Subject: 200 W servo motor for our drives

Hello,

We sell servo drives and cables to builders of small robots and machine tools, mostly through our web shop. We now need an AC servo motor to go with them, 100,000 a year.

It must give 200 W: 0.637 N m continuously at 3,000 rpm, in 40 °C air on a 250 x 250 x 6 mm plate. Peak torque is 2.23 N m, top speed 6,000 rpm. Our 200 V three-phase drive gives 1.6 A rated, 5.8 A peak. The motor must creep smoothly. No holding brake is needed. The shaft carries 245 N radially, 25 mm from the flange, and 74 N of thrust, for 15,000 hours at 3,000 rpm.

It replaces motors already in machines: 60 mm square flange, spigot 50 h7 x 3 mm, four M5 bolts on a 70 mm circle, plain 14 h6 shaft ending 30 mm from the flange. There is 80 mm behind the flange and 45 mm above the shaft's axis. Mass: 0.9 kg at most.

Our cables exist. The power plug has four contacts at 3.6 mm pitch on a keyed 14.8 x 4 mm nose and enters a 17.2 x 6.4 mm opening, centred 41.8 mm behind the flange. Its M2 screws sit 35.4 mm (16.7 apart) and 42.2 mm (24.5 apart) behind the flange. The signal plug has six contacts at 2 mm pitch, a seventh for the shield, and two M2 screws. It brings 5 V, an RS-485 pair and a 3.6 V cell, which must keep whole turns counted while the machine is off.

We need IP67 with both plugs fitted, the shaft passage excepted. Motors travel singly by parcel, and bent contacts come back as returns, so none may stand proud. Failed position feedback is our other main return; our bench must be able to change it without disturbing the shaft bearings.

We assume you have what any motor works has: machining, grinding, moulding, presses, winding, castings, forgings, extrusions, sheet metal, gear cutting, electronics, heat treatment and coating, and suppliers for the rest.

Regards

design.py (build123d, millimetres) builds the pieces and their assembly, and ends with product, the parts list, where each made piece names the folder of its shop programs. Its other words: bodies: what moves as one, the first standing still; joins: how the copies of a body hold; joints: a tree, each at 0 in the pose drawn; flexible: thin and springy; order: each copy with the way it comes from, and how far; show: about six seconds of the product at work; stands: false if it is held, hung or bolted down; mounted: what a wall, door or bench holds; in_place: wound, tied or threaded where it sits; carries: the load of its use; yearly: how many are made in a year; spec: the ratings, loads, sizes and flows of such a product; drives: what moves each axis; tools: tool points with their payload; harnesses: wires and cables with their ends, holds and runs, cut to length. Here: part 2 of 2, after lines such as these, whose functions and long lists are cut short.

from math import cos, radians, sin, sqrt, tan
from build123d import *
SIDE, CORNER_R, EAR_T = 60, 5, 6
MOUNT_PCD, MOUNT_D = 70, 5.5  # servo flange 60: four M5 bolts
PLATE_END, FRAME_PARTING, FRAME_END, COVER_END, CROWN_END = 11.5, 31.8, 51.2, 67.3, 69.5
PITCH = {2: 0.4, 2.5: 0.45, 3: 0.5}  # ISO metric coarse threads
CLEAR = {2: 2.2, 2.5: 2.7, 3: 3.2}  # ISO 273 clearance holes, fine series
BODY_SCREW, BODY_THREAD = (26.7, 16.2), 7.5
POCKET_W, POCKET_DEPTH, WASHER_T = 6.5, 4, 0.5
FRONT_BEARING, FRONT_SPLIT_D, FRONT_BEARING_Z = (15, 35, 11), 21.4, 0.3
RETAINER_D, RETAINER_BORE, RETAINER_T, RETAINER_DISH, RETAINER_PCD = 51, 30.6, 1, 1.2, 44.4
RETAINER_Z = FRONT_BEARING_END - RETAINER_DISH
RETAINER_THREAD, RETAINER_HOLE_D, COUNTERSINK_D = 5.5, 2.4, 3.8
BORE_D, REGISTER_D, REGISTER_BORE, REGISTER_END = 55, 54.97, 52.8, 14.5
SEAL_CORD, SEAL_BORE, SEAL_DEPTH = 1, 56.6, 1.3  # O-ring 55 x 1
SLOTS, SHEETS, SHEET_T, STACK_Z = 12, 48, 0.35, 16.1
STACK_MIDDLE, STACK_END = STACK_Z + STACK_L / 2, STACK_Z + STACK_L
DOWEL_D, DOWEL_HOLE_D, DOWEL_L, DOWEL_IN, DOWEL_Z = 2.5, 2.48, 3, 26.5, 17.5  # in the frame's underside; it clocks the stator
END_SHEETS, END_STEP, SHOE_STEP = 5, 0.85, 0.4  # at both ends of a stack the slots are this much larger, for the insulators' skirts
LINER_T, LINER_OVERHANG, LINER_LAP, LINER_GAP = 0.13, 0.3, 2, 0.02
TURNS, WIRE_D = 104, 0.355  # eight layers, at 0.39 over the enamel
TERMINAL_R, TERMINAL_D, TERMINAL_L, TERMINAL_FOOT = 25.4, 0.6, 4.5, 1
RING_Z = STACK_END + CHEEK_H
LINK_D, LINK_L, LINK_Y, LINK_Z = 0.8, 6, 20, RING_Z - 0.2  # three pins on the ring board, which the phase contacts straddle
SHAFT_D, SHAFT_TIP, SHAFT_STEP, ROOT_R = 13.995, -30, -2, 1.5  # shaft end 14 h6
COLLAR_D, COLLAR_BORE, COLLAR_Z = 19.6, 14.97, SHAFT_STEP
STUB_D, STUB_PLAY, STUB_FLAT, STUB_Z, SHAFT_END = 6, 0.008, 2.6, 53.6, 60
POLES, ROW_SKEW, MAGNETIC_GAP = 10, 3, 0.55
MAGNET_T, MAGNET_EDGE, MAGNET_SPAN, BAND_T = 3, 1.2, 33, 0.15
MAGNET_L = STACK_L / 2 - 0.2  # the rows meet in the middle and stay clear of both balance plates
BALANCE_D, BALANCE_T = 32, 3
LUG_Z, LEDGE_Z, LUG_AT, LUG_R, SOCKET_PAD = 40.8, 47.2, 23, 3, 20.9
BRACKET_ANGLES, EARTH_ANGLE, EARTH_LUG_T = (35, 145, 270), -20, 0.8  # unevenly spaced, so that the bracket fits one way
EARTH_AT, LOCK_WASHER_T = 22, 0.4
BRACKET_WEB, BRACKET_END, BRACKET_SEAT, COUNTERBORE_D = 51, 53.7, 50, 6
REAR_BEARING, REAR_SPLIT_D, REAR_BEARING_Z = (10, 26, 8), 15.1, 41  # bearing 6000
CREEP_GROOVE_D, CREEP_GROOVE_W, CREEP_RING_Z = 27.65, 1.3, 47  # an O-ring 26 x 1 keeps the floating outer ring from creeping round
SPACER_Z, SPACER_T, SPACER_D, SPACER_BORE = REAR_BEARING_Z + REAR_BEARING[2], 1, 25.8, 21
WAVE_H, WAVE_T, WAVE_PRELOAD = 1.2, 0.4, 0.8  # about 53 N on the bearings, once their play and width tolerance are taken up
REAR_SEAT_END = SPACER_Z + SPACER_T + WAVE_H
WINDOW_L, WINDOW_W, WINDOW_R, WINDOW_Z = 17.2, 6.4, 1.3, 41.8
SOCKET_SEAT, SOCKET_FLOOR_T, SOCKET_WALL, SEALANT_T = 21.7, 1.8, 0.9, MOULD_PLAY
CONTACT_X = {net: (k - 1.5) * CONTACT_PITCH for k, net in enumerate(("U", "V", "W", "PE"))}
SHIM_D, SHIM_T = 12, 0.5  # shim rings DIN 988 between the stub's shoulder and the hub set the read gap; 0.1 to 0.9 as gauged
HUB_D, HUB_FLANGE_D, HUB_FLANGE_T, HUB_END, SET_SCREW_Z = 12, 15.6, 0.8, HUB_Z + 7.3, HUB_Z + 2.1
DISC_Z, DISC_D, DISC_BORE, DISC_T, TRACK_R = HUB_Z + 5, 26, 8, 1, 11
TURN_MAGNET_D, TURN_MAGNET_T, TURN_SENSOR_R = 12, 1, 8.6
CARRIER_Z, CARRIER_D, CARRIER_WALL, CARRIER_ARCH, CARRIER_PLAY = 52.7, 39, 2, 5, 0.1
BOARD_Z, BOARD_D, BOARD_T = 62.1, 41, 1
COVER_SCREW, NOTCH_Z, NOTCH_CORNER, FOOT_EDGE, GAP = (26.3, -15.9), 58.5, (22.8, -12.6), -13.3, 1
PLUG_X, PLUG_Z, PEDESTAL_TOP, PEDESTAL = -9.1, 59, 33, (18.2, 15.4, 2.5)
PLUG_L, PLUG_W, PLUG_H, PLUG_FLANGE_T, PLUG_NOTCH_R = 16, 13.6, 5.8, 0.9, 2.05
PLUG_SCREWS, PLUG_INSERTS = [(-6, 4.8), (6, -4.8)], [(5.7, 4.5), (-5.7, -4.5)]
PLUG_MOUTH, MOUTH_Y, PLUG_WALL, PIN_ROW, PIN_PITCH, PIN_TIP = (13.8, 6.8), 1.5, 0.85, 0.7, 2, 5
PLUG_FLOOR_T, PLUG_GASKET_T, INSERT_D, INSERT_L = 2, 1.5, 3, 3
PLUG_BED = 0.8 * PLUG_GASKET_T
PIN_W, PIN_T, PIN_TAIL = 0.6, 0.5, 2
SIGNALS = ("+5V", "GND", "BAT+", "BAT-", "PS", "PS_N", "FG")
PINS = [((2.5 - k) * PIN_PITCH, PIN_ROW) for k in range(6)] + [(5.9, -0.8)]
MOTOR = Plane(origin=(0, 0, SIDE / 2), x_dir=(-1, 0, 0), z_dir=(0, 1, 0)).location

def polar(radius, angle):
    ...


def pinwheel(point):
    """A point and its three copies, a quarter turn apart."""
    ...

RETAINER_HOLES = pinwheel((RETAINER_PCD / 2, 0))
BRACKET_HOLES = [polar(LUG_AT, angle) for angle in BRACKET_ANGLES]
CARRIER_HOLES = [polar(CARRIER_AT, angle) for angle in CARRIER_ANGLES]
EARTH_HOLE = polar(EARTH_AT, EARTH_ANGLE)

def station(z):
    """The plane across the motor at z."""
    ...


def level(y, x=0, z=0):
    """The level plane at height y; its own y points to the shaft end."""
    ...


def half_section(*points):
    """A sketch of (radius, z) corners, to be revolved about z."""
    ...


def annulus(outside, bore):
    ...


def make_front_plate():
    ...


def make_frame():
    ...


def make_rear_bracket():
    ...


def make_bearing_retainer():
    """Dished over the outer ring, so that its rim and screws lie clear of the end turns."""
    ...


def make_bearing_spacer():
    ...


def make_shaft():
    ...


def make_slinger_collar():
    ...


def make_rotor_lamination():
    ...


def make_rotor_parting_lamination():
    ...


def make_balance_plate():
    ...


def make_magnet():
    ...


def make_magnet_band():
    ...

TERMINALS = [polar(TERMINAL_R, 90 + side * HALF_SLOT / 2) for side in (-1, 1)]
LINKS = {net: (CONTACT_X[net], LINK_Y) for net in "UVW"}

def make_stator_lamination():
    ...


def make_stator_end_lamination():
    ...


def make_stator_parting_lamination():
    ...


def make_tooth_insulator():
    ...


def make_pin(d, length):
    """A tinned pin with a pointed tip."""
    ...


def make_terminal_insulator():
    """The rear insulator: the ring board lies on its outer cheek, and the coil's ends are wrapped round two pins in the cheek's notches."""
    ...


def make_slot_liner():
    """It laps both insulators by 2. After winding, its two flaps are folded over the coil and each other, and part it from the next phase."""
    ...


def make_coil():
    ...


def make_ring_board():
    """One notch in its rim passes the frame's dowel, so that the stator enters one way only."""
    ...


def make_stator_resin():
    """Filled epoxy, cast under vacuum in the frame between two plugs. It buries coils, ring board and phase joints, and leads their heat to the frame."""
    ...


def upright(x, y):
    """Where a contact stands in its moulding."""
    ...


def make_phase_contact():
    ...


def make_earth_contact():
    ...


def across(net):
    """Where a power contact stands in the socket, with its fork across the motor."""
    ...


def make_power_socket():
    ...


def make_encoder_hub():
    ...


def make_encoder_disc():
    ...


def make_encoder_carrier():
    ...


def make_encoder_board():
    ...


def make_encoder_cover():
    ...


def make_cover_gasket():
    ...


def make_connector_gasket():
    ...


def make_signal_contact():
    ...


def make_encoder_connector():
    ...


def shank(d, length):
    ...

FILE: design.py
def make_cap_screw(length):
    """ISO 4762 M3."""
    with BuildPart() as screw:
        revolve(half_section((0, 3), (2.45, 3), (2.75, 2.7), (2.75, 0), (1.5, 0), *shank(3, length)), Axis.Z)
        with BuildSketch(station(3)):
            RegularPolygon(2.5 / 2, 6, major_radius=False)
        extrude(amount=-1.65, mode=Mode.SUBTRACT)
    return screw.part


def make_button_screw(length):
    """ISO 7380 M3."""
    rim, crown, height = 2.85, 1.2, 1.65
    with BuildPart() as screw:
        with BuildSketch(Plane.XZ):
            with BuildLine():
                body = Polyline((rim, 0.25), (rim, 0), (1.5, 0), *shank(3, length), (0, height), (crown, height))
                RadiusArc(body @ 1, body @ 0, 3.5)
            make_face()
        revolve(axis=Axis.Z)
        with BuildSketch(station(height)):
            RegularPolygon(2 / 2, 6, major_radius=False)
        extrude(amount=-1.1, mode=Mode.SUBTRACT)
    return screw.part


def cross_recess(d):
    with BuildSketch() as cross:
        Rectangle(0.9 * d, 0.22 * d)
        Rectangle(0.22 * d, 0.9 * d)
    return cross.sketch


def make_pan_screw(d, length, head_d, head_h, pointed=False):
    """ISO 7045, or a tapping screw with the same head."""
    tip = [(d / 2, 0.8 * d - length), (0.2, -length), (0, -length)] if pointed else shank(d, length)
    with BuildPart() as screw:
        revolve(half_section((0, head_h), (head_d / 2, head_h), (head_d / 2, 0), (d / 2, 0), *tip), Axis.Z)
        fillet(screw.edges().filter_by(GeomType.CIRCLE).sort_by(Axis.Z)[-1], 0.55 * head_h)
        extrude(station(head_h) * cross_recess(d), -0.6 * head_h, mode=Mode.SUBTRACT)
    return screw.part


def make_countersunk_screw(length):
    """ISO 7046 M2."""
    with BuildPart() as screw:
        revolve(half_section((0, 0), (COUNTERSINK_D / 2, 0), (1, 1 - COUNTERSINK_D / 2), *shank(2, length)), Axis.Z)
        extrude(cross_recess(2), -0.8, mode=Mode.SUBTRACT)
    return screw.part


def make_set_screw():
    """ISO 4026 M2.5 x 3."""
    with BuildPart() as screw:
        revolve(half_section((0, 0), (1.25, 0), *shank(2.5, 3)), Axis.Z)
        with BuildSketch():
            RegularPolygon(1.3 / 2, 6, major_radius=False)
        extrude(amount=-1.2, mode=Mode.SUBTRACT)
    return screw.part


def make_ring(outside_d, bore, height):
    """A washer, an insert or a ring magnet."""
    with BuildPart() as ring:
        extrude(annulus(outside_d, bore), height)
    return ring.part


def make_lock_washer():
    """DIN 6798 A 3.2."""
    with BuildPart() as washer:
        with BuildSketch():
            add(annulus(6, CLEAR[3]))
            with PolarLocations(3, 9):
                Rectangle(1.4, 0.4, mode=Mode.SUBTRACT)
        extrude(amount=LOCK_WASHER_T)
    return washer.part


def make_bearing_ring(seat_d, split_d, width):
    with BuildPart() as ring:
        extrude(annulus(max(seat_d, split_d), min(seat_d, split_d)), width)
        chamfer([e for e in ring.edges().filter_by(GeomType.CIRCLE) if abs(2 * e.radius - seat_d) < 0.01], 0.3)
        with Locations((0, 0, width / 2)):
            Torus(split_d / 2, 0.6, mode=Mode.ADD if seat_d < split_d else Mode.SUBTRACT)
    return ring.part


def make_dowel():
    with BuildPart() as dowel:
        Cylinder(DOWEL_D / 2, DOWEL_L, align=(Align.CENTER, Align.CENTER, Align.MIN))
        chamfer(dowel.edges().filter_by(GeomType.CIRCLE), 0.2)
    return dowel.part


def make_o_ring(bore):
    with BuildPart() as ring:
        Torus((bore + SEAL_CORD) / 2, SEAL_CORD / 2)
    return ring.part


def make_wave_washer():  # three waves, drawn at their free height
    rise = (WAVE_H + WAVE_PRELOAD - WAVE_T) / 2
    rims = [Edge.make_spline([Vector(*polar(d / 2, angle), rise * cos(radians(3 * angle)) - WAVE_T / 2) for angle in range(0, 360, 10)], periodic=True)
            for d in (SPACER_D - 0.4, SPACER_BORE)]
    with BuildPart() as washer:
        add(Solid.extrude(Face.make_surface_from_curves(*rims), (0, 0, WAVE_T)))
    return washer.part


# ================================================================ Assembly
def at(z, xy=(0, 0), turn=0):
    """A place on the motor: a piece's own z points to the back."""
    return MOTOR * Pos(*xy, z) * Rot(0, 0, turn)


OVER = Rot(0, 180, 0)
TOOTH_ANGLES = [k * 360 / SLOTS for k in range(SLOTS)]
SOCKET = MOTOR * level(SOCKET_SEAT, z=WINDOW_Z).location
PLUG = MOTOR * level(PEDESTAL_TOP, PLUG_X, PLUG_Z).location
RETAINER_SCREW_L = 6
MIDDLE_LAYERS, END_LAYERS = range(END_SHEETS, SHEETS - END_SHEETS), [*range(END_SHEETS), *range(SHEETS - END_SHEETS, SHEETS - 1)]
CORE_STACKS, CORE_LAYERS = (at(STACK_Z), at(STACK_END) * OVER), SHEETS // 2 - 1  # the two pierced sheets face each other

if __name__ == "__main__":
    stator_sheet, rotor_sheet, magnet, balance_plate = make_stator_lamination(), make_rotor_lamination(), make_magnet(), make_balance_plate()
    end_sheet, stator_parting_sheet, rotor_parting_sheet = make_stator_end_lamination(), make_stator_parting_lamination(), make_rotor_parting_lamination()
    tooth_insulator, terminal_insulator, liner, coil = make_tooth_insulator(), make_terminal_insulator(), make_slot_liner(), make_coil()
    terminal_pin, link_pin = make_pin(TERMINAL_D, TERMINAL_L), make_pin(LINK_D, LINK_L)
    phase_contact, signal_contact = make_phase_contact(), make_signal_contact()
    body_screw, bracket_screw, retainer_screw = make_cap_screw(14), make_cap_screw(8), make_countersunk_screw(RETAINER_SCREW_L)
    cover_screw, carrier_screw, connector_screw = make_pan_screw(3, 12, 5.6, 2.4), make_pan_screw(2, 14, 4, 1.6), make_pan_screw(2, 5, 3.8, 1.66, True)
    washer, insert = make_ring(6, 3.2, WASHER_T), make_ring(INSERT_D, 2, -INSERT_L)
    assembly = Compound(children=[
        MOTOR * make_frame(),  # Frame-1
        MOTOR * make_front_plate(),  # Front plate-1
        MOTOR * make_rear_bracket(),  # Rear bracket-1
        *[at(POCKET_DEPTH - WASHER_T, xy) * OVER * body_screw for xy in pinwheel(BODY_SCREW)],  # Body screw
        *[at(POCKET_DEPTH - WASHER_T, xy) * washer for xy in pinwheel(BODY_SCREW)],  # Body washer
        *[at(BRACKET_SEAT, xy) * bracket_screw for xy in BRACKET_HOLES],  # Bracket screw
        at(PLATE_END + SEAL_DEPTH / 2) * make_o_ring(BORE_D),  # Housing O-ring-1
        at(FRONT_BEARING_Z) * make_bearing_ring(FRONT_BEARING[0], FRONT_SPLIT_D, FRONT_BEARING[2]),  # Front bearing inner-1
        at(FRONT_BEARING_Z) * make_bearing_ring(FRONT_BEARING[1], FRONT_SPLIT_D, FRONT_BEARING[2]),  # Front bearing outer-1
        at(RETAINER_Z) * make_bearing_retainer(),  # Bearing retainer-1
        *[at(RETAINER_Z + RETAINER_T, xy) * retainer_screw for xy in RETAINER_HOLES],  # Retainer screw
        at(REAR_BEARING_Z) * make_bearing_ring(REAR_BEARING[0], REAR_SPLIT_D, REAR_BEARING[2]),  # Rear bearing inner-1
        at(REAR_BEARING_Z) * make_bearing_ring(REAR_BEARING[1], REAR_SPLIT_D, REAR_BEARING[2]),  # Rear bearing outer-1
        at(CREEP_RING_Z) * make_o_ring(REAR_BEARING[1]),  # Bearing O-ring-1
        at(SPACER_Z) * make_bearing_spacer(),  # Bearing spacer-1
        at(REAR_SEAT_END - WAVE_H / 2) * make_wave_washer(),  # Wave washer-1
        MOTOR * make_shaft(),  # Shaft-1
        at(COLLAR_Z) * make_slinger_collar(),  # Slinger collar-1
        *[at(z) * balance_plate for z in (STACK_Z - BALANCE_T, STACK_END)],  # Balance plate
        *[stack * Pos(0, 0, k * SHEET_T) * rotor_sheet for stack in CORE_STACKS for k in range(CORE_LAYERS)],  # Rotor lamination
        *[stack * Pos(0, 0, CORE_LAYERS * SHEET_T) * rotor_parting_sheet for stack in CORE_STACKS],  # Rotor parting lamination
        *[at(STACK_MIDDLE + (row - 1) * MAGNET_L, turn=k * 360 / POLES + (0.5 - row) * ROW_SKEW) * magnet for row in (0, 1) for k in range(POLES)],  # Magnet
        at(STACK_Z) * make_magnet_band(),  # Magnet band-1
        *[at(STACK_Z + k * SHEET_T, turn=angle) * stator_sheet for angle in TOOTH_ANGLES for k in MIDDLE_LAYERS],  # Stator lamination
        *[at(STACK_Z + k * SHEET_T, turn=angle) * end_sheet for angle in TOOTH_ANGLES for k in END_LAYERS],  # Stator end lamination
        *[at(STACK_END - SHEET_T, turn=angle) * stator_parting_sheet for angle in TOOTH_ANGLES],  # Stator parting lamination
        *[at(STACK_Z, turn=angle) * OVER * tooth_insulator for angle in TOOTH_ANGLES],  # Tooth insulator
        *[at(STACK_END, turn=angle) * terminal_insulator for angle in TOOTH_ANGLES],  # Terminal insulator
        *[at(STACK_END, turn=angle) * Pos(*xy, TERMINAL_FOOT) * terminal_pin for angle in TOOTH_ANGLES for xy in TERMINALS],  # Terminal pin
        *[at(STACK_MIDDLE, turn=angle) * side * liner for angle in TOOTH_ANGLES for side in (Rot(), OVER)],  # Slot liner
        *[at(STACK_MIDDLE, turn=angle) * coil for angle in TOOTH_ANGLES],  # Stator coil
        at(RING_Z) * make_ring_board(),  # Ring board-1
        *[at(LINK_Z, xy) * link_pin for xy in LINKS.values()],  # Link pin
        MOTOR * level(-DOWEL_IN - DOWEL_L, z=DOWEL_Z).location * make_dowel(),  # Stator dowel-1
        MOTOR * make_stator_resin(),  # Stator resin-1
        SOCKET * make_power_socket(),  # Power socket-1
        *[SOCKET * across(net) * phase_contact for net in "UVW"],  # Phase contact
        SOCKET * across("PE") * make_earth_contact(),  # Earth contact-1
        at(LEDGE_Z + EARTH_LUG_T, EARTH_HOLE) * make_lock_washer(),  # Earth lock washer-1
        at(LEDGE_Z + EARTH_LUG_T + LOCK_WASHER_T, EARTH_HOLE) * make_button_screw(6),  # Earth screw-1
        at(STUB_Z) * make_ring(SHIM_D, STUB_D, SHIM_T),  # Hub shim-1
        MOTOR * make_encoder_hub(),  # Encoder hub-1
        MOTOR * level(STUB_FLAT + 3, z=SET_SCREW_Z).location * make_set_screw(),  # Hub set screw-1
        at(DISC_Z) * make_encoder_disc(),  # Encoder disc-1
        at(DISC_Z + DISC_T) * make_ring(TURN_MAGNET_D, DISC_BORE, TURN_MAGNET_T),  # Turn magnet-1
        at(CARRIER_Z) * make_encoder_carrier(),  # Encoder carrier-1
        at(BOARD_Z) * make_encoder_board(),  # Encoder board-1
        *[at(BOARD_Z + BOARD_T, xy) * carrier_screw for xy in CARRIER_HOLES],  # Carrier screw
        at(FRAME_END + GAP / 2) * make_cover_gasket(),  # Cover gasket-1
        MOTOR * make_encoder_cover(),  # Encoder cover-1
        *[at(NOTCH_Z, xy) * cover_screw for xy in pinwheel(COVER_SCREW)],  # Cover screw
        PLUG * Pos(0, 0, -(PLUG_BED + PLUG_GASKET_T) / 2) * make_connector_gasket(),  # Connector gasket-1
        PLUG * make_encoder_connector(),  # Encoder connector-1
        *[PLUG * upright(*xy) * signal_contact for xy in PINS],  # Signal contact
        *[PLUG * Pos(*xy, PLUG_H) * insert for xy in PLUG_INSERTS],  # Connector insert
        *[PLUG * Pos(*xy, PLUG_FLANGE_T) * connector_screw for xy in PLUG_SCREWS],  # Connector screw
    ])


# ================================================================ Product
def point(x, y, z, frame=MOTOR):
    return list((frame * Pos(x, y, z)).position)


def way(x, y, z):
    return list((MOTOR * Pos(x, y, z)).position - MOTOR.position)


def copies(name, count, first=1):
    return [f"{name}-{first + k}" for k in range(count)]


def share(name, count, k):
    """The copies that belong to the k-th tooth or stack."""
    return copies(name, count, 1 + k * count)


def put(names, side, travel=25):
    return {"put": [names] if isinstance(names, str) else names, "from": side, "travel": travel}


def made(folder, material, finish):
    return {"folder": folder, "material": material, "finish": finish}


FRONT, BACK, ABOVE, BELOW = [0, -1, 0], [0, 1, 0], [0, 0, 1], [0, 0, -1]
ROTOR_STACKS = [share("Rotor lamination", CORE_LAYERS, k) + share("Rotor parting lamination", 1, k) for k in range(2)]
ROTOR_SHEETS, MAGNETS = ROTOR_STACKS[0] + ROTOR_STACKS[1], copies("Magnet", 2 * POLES)
POWER_CONTACTS = [*copies("Phase contact", 3), "Earth contact-1"]
SIGNAL_CONTACTS = copies("Signal contact", len(PINS))
RATED_TORQUE, PEAK_TORQUE, TOP_RPM, VOLTS, RATED_AMPS = 0.637, 2.23, 6000, 200, 1.6
RADIAL_LOAD, AXIAL_LOAD, LOAD_POINT = 245, 74, point(0, 0, -25)
BLACK_PAINT, BLACK_RESIN = "#35343b paint", "#35343b plastic"


def tooth_stack(k):
    """The sheets of a tooth, from the front."""
    ends = share("Stator end lamination", len(END_LAYERS), k)
    return ends[:END_SHEETS] + share("Stator lamination", len(MIDDLE_LAYERS), k) + ends[END_SHEETS:] + share("Stator parting lamination", 1, k)


def interlocked(stack):
    return [[a, b, "press"] for a, b in zip(stack, stack[1:])]


def stacked_in_die(name, stack, side):
    """The blanking punch presses each sheet onto the last, one a stroke; the line handles only the finished stack."""
    return {"group": name, "steps": [put(sheet, side, 3) for sheet in reversed(stack)]}


def tooth_joins(k):
    stack, neighbour = tooth_stack(k), tooth_stack((k + 1) % SLOTS)
    coil, front, rear = (f"{name}-{k + 1}" for name in ("Stator coil", "Tooth insulator", "Terminal insulator"))
    return [*interlocked(stack),
            # A pulsed laser weld, 0.5 deep, runs along the outside of the seam over all but the end sheets
            *[[a, b, "weld"] for a, b in zip(stack[8::15], neighbour[8::15])],
            # The resin bonds insulators, liners and coil
            [front, stack[0], "glue"], [rear, stack[-1], "glue"],
            *[[coil, other, "glue"] for other in (front, rear, *share("Slot liner", 2, k))],
            *[["Stator resin-1", other, "glue"] for other in (coil, front, rear)],
            *[join for pin in share("Terminal pin", 2, k) for join in ([rear, pin, "overmould"], [coil, pin, "solder"], [pin, "Ring board-1", "solder"])]]

def tooth_steps(k):
    n = k + 1
    return [
        stacked_in_die(f"tooth stack {n}", tooth_stack(k), FRONT),
        {"group": f"terminals {n}", "steps": [{"put": share("Terminal pin", 2, k)}, put(f"Terminal insulator-{n}", FRONT, 10)]},
        {"group": f"tooth {n}", "steps": [
            {"put": [f"@tooth stack {n}"]}, put(f"Tooth insulator-{n}", FRONT, 10), put(f"@terminals {n}", BACK, 10),
            *[put(liner, way(*polar(side, TOOTH_ANGLES[k]), 0), 10) for liner, side in zip(share("Slot liner", 2, k), (1, -1))],
            {"put": [f"Stator coil-{n}"], "in_place": "wound"}]}]


# Supply rails, all from the separate servo drive, which also holds the fuses, the overload trip and the safe torque off:
#   U, V, W   200 V, 1.6 A rated, 5.8 A peak   phase contacts > link pins > ring board > terminal pins > four coils a phase, in star; all in resin
#   PE        earth contact > earth lead > earth screw in the frame
#   +5V       0.15 A   encoder connector > encoder lead > encoder board (5 V for the read heads, 3.3 V for their ports and the RS-485 driver, 2.8 V for the controller)
#   BAT+      3.6 V, about 15 uA, from a cell in the drive's cable   the same lead > diode > the 2.8 V rail alone (sleeping controller, two turn sensors)
# The position goes to the drive on the RS-485 pair PS, PS_N, which a TVS array guards at the board's plug. There is no brake, fan, fuse or stop button in the motor.
# A phase has 3.9 ohm. At rated torque some 47 W leave through resin, stacks, frame and flange: 70 K of rise on a plate of 250 x 250 x 6.
# Both leads are soldered to their connectors on the bench, and fed through the opening as the connector goes on.
HARNESSES = [
    {"name": "Earth lead", "after": "Power socket-1",
     "ends": {"frame": {"on": "Earth screw-1", "by": "ring M3", "at": point(*EARTH_HOLE, LEDGE_Z), "out": way(-0.27, 0.96, 0), "row": BACK,
                        "after": "Earth screw-1"},
              "socket": {"on": "Earth contact-1", "by": "solder", "at": point(CONTACT_X["PE"], LINK_Y - 0.6, WINDOW_Z), "out": way(1, -0.3, 0)}},
     "holds": {"dab": {"by": "glue", "on": "Frame-1", "at": point(*polar(18.8, BRACKET_ANGLES[0]), 44.5), "along": way(*polar(1, BRACKET_ANGLES[0] + 90), -0.4),
                       "after": "Earth screw-1"}},
     "runs": [["frame", 10, "dab", 14, "socket"]],
     "wires": [["PE", "frame.1", "socket.1", "AWG20 green-yellow PTFE"]]},
    {"name": "Encoder lead", "after": "Connector insert-2",
     "ends": {"board": {"board": "Encoder board-1", "ref": "J1", "after": "Carrier screw-3"},
              "socket": {"on": "Encoder connector-1", "by": "solder", "at": point(0, PIN_ROW, -PIN_TAIL, PLUG), "out": [0, 0, -1],
                         "pins": {str(k + 1): point(*xy, -PIN_TAIL, PLUG) for k, xy in enumerate(PINS)}}},
     "holds": {"dab": {"by": "glue", "on": "Encoder cover-1", "at": point(4, 25.6, 59), "along": way(1, 0, 0), "after": "Connector screw-2"}},
     "runs": [{"via": ["board", 42, *[point(*polar(r, angle), z) for r, angle, z in ((21, 14, 65), (23.5, 35, 62), (23.5, 60, 60))], "dab"], "cover": "twisted"},
              ["dab", 16, "socket"]],
     "wires": [[net, f"board.{k + 1}", f"socket.{k + 1}", f"AWG28 {colour} PTFE", 0.15]
               for k, (net, colour) in enumerate(zip(SIGNALS, ("red", "black", "orange", "brown", "blue", "white", "green")))]},
]

product = {
    "name": "AC servo motor, 60 mm flange, 200 W",
    "yearly": 100000,
    "pieces": {
        "Frame": made("frame", "aluminium A380", BLACK_PAINT),
        # The front plate is painted black, and only its flange face, spigot rim and bores are cut bright
        "Front plate": made("front_plate", "aluminium A380", "aluminium") | {"inside": BLACK_PAINT},
        "Rear bracket": made("rear_bracket", "aluminium A380", "aluminium"),
        "Bearing retainer": made("bearing_retainer", "spring steel", "blackened steel"),
        "Bearing spacer": made("bearing_spacer", "PBT-GF30", "white plastic"),
        "Shaft": made("shaft", "steel C45", "steel"),
        "Slinger collar": made("slinger_collar", "stainless steel 420", "stainless steel"),
        "Balance plate": made("balance_plate", "brass C260", "brass"),
        "Rotor lamination": made("rotor_lamination", "electrical steel M270-35A", "steel"),
        "Rotor parting lamination": made("rotor_parting_lamination", "electrical steel M270-35A", "steel"),
        "Stator lamination": made("stator_lamination", "electrical steel M270-35A", "steel"),
        "Stator end lamination": made("stator_end_lamination", "electrical steel M270-35A", "steel"),
        "Stator parting lamination": made("stator_parting_lamination", "electrical steel M270-35A", "steel"),
        "Tooth insulator": made("tooth_insulator", "PA6-GF30 V0", "white plastic"),
        "Terminal insulator": made("terminal_insulator", "PA6-GF30 V0", "white plastic"),
        "Ring board": made("ring_board", "FR4", "green plastic"),
        "Power socket": made("power_socket", "PBT-GF30 V0", "black plastic"),
        "Phase contact": made("phase_contact", "phosphor bronze", "gold"),
        "Earth contact": made("earth_contact", "phosphor bronze", "gold"),
        "Encoder hub": made("encoder_hub", "brass C360", "brass"),
        "Encoder carrier": made("encoder_carrier", "PPS-GF40", "#e3d8c0 plastic"),
        "Encoder board": made("encoder_board", "FR4", "green plastic"),
        "Cover gasket": made("cover_gasket", "rubber NBR", "black rubber"),
        "Encoder cover": made("encoder_cover", "PBT-GF30 V0", BLACK_RESIN),
        "Connector gasket": made("connector_gasket", "rubber NBR", "black rubber"),
        "Encoder connector": made("encoder_connector", "PBT-GF30 V0", BLACK_RESIN),
        "Signal contact": made("signal_contact", "phosphor bronze", "gold"),
        # All machine screws but the earth screw come with a locking and sealing patch (DIN 267-27)
        "Body screw": {"bought": "ISO4762 M3x14", "finish": "blackened steel"},
        "Body washer": {"bought": "small washer ISO 7092 M3", "material": "steel", "finish": "zinc steel", "grams": 0.08},
        "Bracket screw": {"bought": "ISO4762 M3x8"},
        "Retainer screw": {"bought": "countersunk screw ISO 7046 M2x6", "material": "steel", "finish": "blackened steel", "grams": 0.16,
                           "threads": [{"male": True, "d": 2, "pitch": PITCH[2], "from": [0, 0, -1.2], "to": [0, 0, -RETAINER_SCREW_L]}]},
        "Earth lock washer": {"bought": "serrated lock washer DIN 6798 A 3.2", "material": "spring steel", "finish": "zinc steel", "grams": 0.05},
        "Earth screw": {"bought": "ISO7380 M3x6", "finish": "zinc steel"},  # its low head clears the rear bracket's cast web
        "Hub shim": {"bought": f"shim ring DIN 988 {STUB_D} x {SHIM_D} x {SHIM_T}", "material": "steel", "finish": "steel", "grams": 0.33},
        "Hub set screw": {"bought": "ISO4026 M2.5x3"},
        "Carrier screw": {"bought": "ISO7045 M2x14"},
        "Cover screw": {"bought": "ISO7045 M3x12", "finish": "blackened steel"},
        "Connector screw": {"bought": "TAPPING 2x5", "finish": "blackened steel"},
        "Connector insert": {"bought": "INSERT M2x3", "finish": "nickel"},
        "Housing O-ring": {"bought": "ORING 55x1"},
        "Bearing O-ring": {"bought": "ORING 26x1"},
        "Stator dowel": {"bought": f"stainless dowel pin {DOWEL_D} m6 x {DOWEL_L}", "material": "stainless steel", "finish": "stainless steel", "grams": 0.11},
        # Both bearings are sealed and greased for life (2RZ, C3)
        "Front bearing inner": {"bought": "BEARING 6202"},
        "Front bearing outer": {"bought": "BEARING 6202"},
        "Rear bearing inner": {"bought": "BEARING 6000"},
        "Rear bearing outer": {"bought": "BEARING 6000"},
        "Wave washer": {"bought": "bearing preload wave washer 25.4 x 21 x 0.4, 2 high", "material": "spring steel", "finish": "blackened steel",
                        "grams": 0.5, "flexible": True},
        "Magnet": {"bought": "NdFeB arc magnet N48SH, nickel plated", "material": "NdFeB", "finish": "nickel", "grams": 1.32},
        "Magnet band": {"bought": f"resin-bonded glass banding tape {BAND_T}", "material": "glass fibre tape", "finish": "#d9c98f plastic", "grams": 0.5},
        "Slot liner": {"bought": f"aramid paper slot liner {LINER_T}", "material": "aramid paper", "finish": "#efe6cf plastic", "grams": 0.04},
        # The wire is bought, and wound on the tooth in orderly layers
        "Stator coil": {"bought": f"enamelled copper winding wire {WIRE_D}, {TURNS} turns", "material": "copper", "finish": "copper", "grams": 5.1},
        "Terminal pin": {"bought": f"tinned bobbin pin {TERMINAL_D} x {TERMINAL_L}", "material": "phosphor bronze", "finish": "tin", "grams": 0.011},
        "Link pin": {"bought": f"tinned board pin {LINK_D} x {LINK_L}", "material": "brass", "finish": "tin", "grams": 0.025},
        "Stator resin": {"bought": "filled epoxy casting resin, class F, 1 W/m K", "material": "epoxy resin", "finish": "black plastic", "grams": 14},
        "Encoder disc": {"bought": f"reflective glass code disc {DISC_D} x {DISC_BORE} x {DISC_T}", "material": "glass", "finish": "chrome", "grams": 1.2},
        "Turn magnet": {"bought": f"bonded NdFeB ring magnet {TURN_MAGNET_D} x {DISC_BORE} x {TURN_MAGNET_T}, two poles across", "material": "NdFeB",
                        "finish": "dark grey paint", "grams": 0.38},
    },
    "bodies": {
        "stator": ["Frame-1"],
        "rotor": ["Shaft-1", "Slinger collar-1", "Front bearing inner-1", "Rear bearing inner-1", *copies("Balance plate", 2), *ROTOR_SHEETS, *MAGNETS,
                  "Magnet band-1", "Hub shim-1", "Encoder hub-1", "Hub set screw-1", "Encoder disc-1", "Turn magnet-1"],
    },
    "joins": [
        *[join for k in range(SLOTS) for join in tooth_joins(k)],
        *[[tooth_stack(k)[SHEETS // 2], "Frame-1", "press"] for k in range(0, SLOTS, SLOTS // 3)],
        *[[pin, other, "solder"] for pin, blade in zip(copies("Link pin", 3), POWER_CONTACTS) for other in ("Ring board-1", blade)],
        ["Stator dowel-1", "Frame-1", "press"],
        ["Stator resin-1", "Frame-1", "glue"], ["Stator resin-1", "Ring board-1", "glue"],
        *[[copy, "Shaft-1", "press"] for copy in ("Slinger collar-1", "Front bearing inner-1", "Rear bearing inner-1", *copies("Balance plate", 2))],
        *[[sheet, "Shaft-1", "glue"] for sheet in ROTOR_SHEETS],
        *[join for stack in ROTOR_STACKS for join in interlocked(stack)],
        # A magnet is bonded to all the sheets of its row
        *[[magnet, ROTOR_STACKS[k // POLES][SHEETS // 4], "glue"] for k, magnet in enumerate(MAGNETS)],
        *[["Magnet band-1", magnet, "glue"] for magnet in MAGNETS],
        *[[plate, stack[0], "glue"] for plate, stack in zip(copies("Balance plate", 2), ROTOR_STACKS)],
        ["Encoder disc-1", "Encoder hub-1", "glue"], ["Turn magnet-1", "Encoder hub-1", "glue"],
        ["Power socket-1", "Frame-1", "glue"],
        *[["Power socket-1", copy, "overmould"] for copy in POWER_CONTACTS],
        *[["Encoder connector-1", copy, "overmould"] for copy in SIGNAL_CONTACTS],
        *[[copy, "Encoder connector-1", "press"] for copy in copies("Connector insert", 2)],  # knurled, and pressed in hot
    ],
    "joints": [{"name": "shaft", "type": "hinge", "on": "stator", "moves": "rotor", "at": point(0, 0, STACK_MIDDLE), "axis": FRONT}],
    # With warm magnets the winding gives 0.70 N m at 1.6 A and 2.34 N m at 5.8 A, before friction and end leakage
    "drives": [{"joint": "shaft", "by": ["Stator coil-1", "Magnet-1"], "rated": RATED_TORQUE, "peak": PEAK_TORQUE, "speed": TOP_RPM * 6, "brake": False}],
    "tools": [{"on": "Shaft-1", "at": LOAD_POINT, "payload_kg": 25}],
    "carries": [{"on": ["Shaft-1"], "newtons": RADIAL_LOAD}, {"on": ["Shaft-1"], "newtons": AXIAL_LOAD, "way": BACK}],
    "harnesses": HARNESSES,
    "order": [
        *[step for k in range(SLOTS) for step in tooth_steps(k)],
        {"group": "ring board", "steps": [{"put": ["Ring board-1"]}, put(copies("Link pin", 3), BACK)]},
        # The teeth are clamped round a mandrel and laser welded; then the board drops over their 24 pointed pins
        {"group": "wound stator", "steps": [*[put(f"@tooth {k + 1}", BACK, 35) for k in range(SLOTS)], put("@ring board", BACK)]},
        {"group": "power socket", "steps": [{"put": POWER_CONTACTS}, put("Power socket-1", ABOVE)]},
        # Grease keeps washer and spacer in their pocket until the rotor comes
        {"group": "rear end", "steps": [{"put": ["Rear bracket-1"]}, put("Wave washer-1", FRONT), put("Bearing spacer-1", FRONT), put("Bearing O-ring-1", FRONT)]},
        stacked_in_die("rotor stack 1", ROTOR_STACKS[0], FRONT),
        stacked_in_die("rotor stack 2", ROTOR_STACKS[1], BACK),
        # Both balance plates are pressed home before the magnets come
        {"group": "magnet rotor", "steps": [
            {"put": ["Shaft-1"]}, *[put(part, BACK, 50) for part in ("Balance plate-1", "@rotor stack 1", "@rotor stack 2", "Balance plate-2")],
            *[put(magnet, way(*polar(1, 90 + k * 360 / POLES + ROW_SKEW * (0.5 - k // POLES)), 0), 10) for k, magnet in enumerate(MAGNETS)],
            {"put": ["Magnet band-1"], "in_place": "wound"}]},
        {"group": "front end", "steps": [
            {"put": ["Front plate-1"]}, put(["Front bearing inner-1", "Front bearing outer-1"], BACK), put("Bearing retainer-1", BACK),
            put(copies("Retainer screw", 4), BACK), put("Housing O-ring-1", BACK)]},
        # The rotor stands on its bare rear abutment in the press. A sleeve through the plate's throat drives the front bearing's inner ring home,
        # and then the collar. Turned over onto its tip, the shaft takes the rear bearing by the inner ring; no press force passes through balls.
        {"group": "rotor unit", "steps": [
            {"put": ["@magnet rotor"]}, put("@front end", FRONT, 50), put("Slinger collar-1", FRONT, 35),
            put(["Rear bearing inner-1", "Rear bearing outer-1"], BACK)]},
        {"group": "connector", "steps": [{"put": SIGNAL_CONTACTS}, put("Encoder connector-1", ABOVE), put(copies("Connector insert", 2), ABOVE)]},
        {"group": "cover", "steps": [
            {"put": ["Encoder cover-1"]}, put("Connector gasket-1", ABOVE), put("@connector", ABOVE), put(copies("Connector screw", 2), ABOVE)]},
        {"put": ["Frame-1"]},
        put("Stator dowel-1", BELOW),
        put("@wound stator", FRONT, 35),
        # The socket's forks drop over the link pins, and are soldered straight through the open back
        put("@power socket", ABOVE),
        {"put": ["Stator resin-1"], "in_place": "poured"},
        put("Earth lock washer-1", BACK),
        put("Earth screw-1", BACK),
        put("@rear end", BACK),
        put(copies("Bracket screw", 3), BACK),
        put("@rotor unit", FRONT, 60),
        put(copies("Body washer", 4), FRONT, 40),
        put(copies("Body screw", 4), FRONT, 50),
        put("Cover gasket-1", BACK),
        # With the bearings preloaded, the stub's shoulder is gauged from the carrier's seat, the disc's face from the hub's foot, and the heads' windows
        # from the carrier's feet. The shim is picked for a read gap of 1.0 to 1.1, and the hub is held against it while its screw is tightened.
        put("Hub shim-1", BACK),
        put("Encoder hub-1", BACK),
        put("Hub set screw-1", ABOVE, 35),
        # With the hub locked and the shaft turning under a camera, the disc is pushed until its track runs true, and its glue is cured by light
        put("Encoder disc-1", BACK),
        put("Turn magnet-1", BACK),
        put("Encoder carrier-1", BACK),
        put("Encoder board-1", BACK),
        put(copies("Carrier screw", 3), BACK),
        # The shaft is driven against a master encoder; the board stores its error table, and its zero from the back EMF
        put("@cover", BACK),
        put(copies("Cover screw", 4), BACK),
    ],
    "show": [{"move": {"shaft": 90}, "seconds": 0.8}, {"move": {"shaft": 180}, "seconds": 0.8},
             {"move": {"shaft": 1080}, "seconds": 2.4, "steady": True}, {"move": {"shaft": 0}, "seconds": 2}],
    "stands": False,
    "mounted": ["Front plate-1"],
    "spec": {
        "size": [SIDE, CROWN_END - SHAFT_TIP, SIDE / 2 + PEDESTAL_TOP + PLUG_H],
        "grams": 800,
        "volts": VOLTS, "watts": 200,  # three phases from the servo drive, not the mains; watts at the shaft
        "ip": 67,  # with both plugs fitted, and not at the shaft
        "mates": [["Front plate-1", f"PCD {MOUNT_PCD}"]],
        "loads": [{"on": "Shaft-1", "newtons": RADIAL_LOAD, "way": [0, 0, -1], "at": LOAD_POINT},
                  {"on": "Shaft-1", "newtons": AXIAL_LOAD, "way": BACK, "at": point(0, 0, SHAFT_TIP)},
                  {"joint": "shaft", "newton_metres": PEAK_TORQUE}],
    },
}
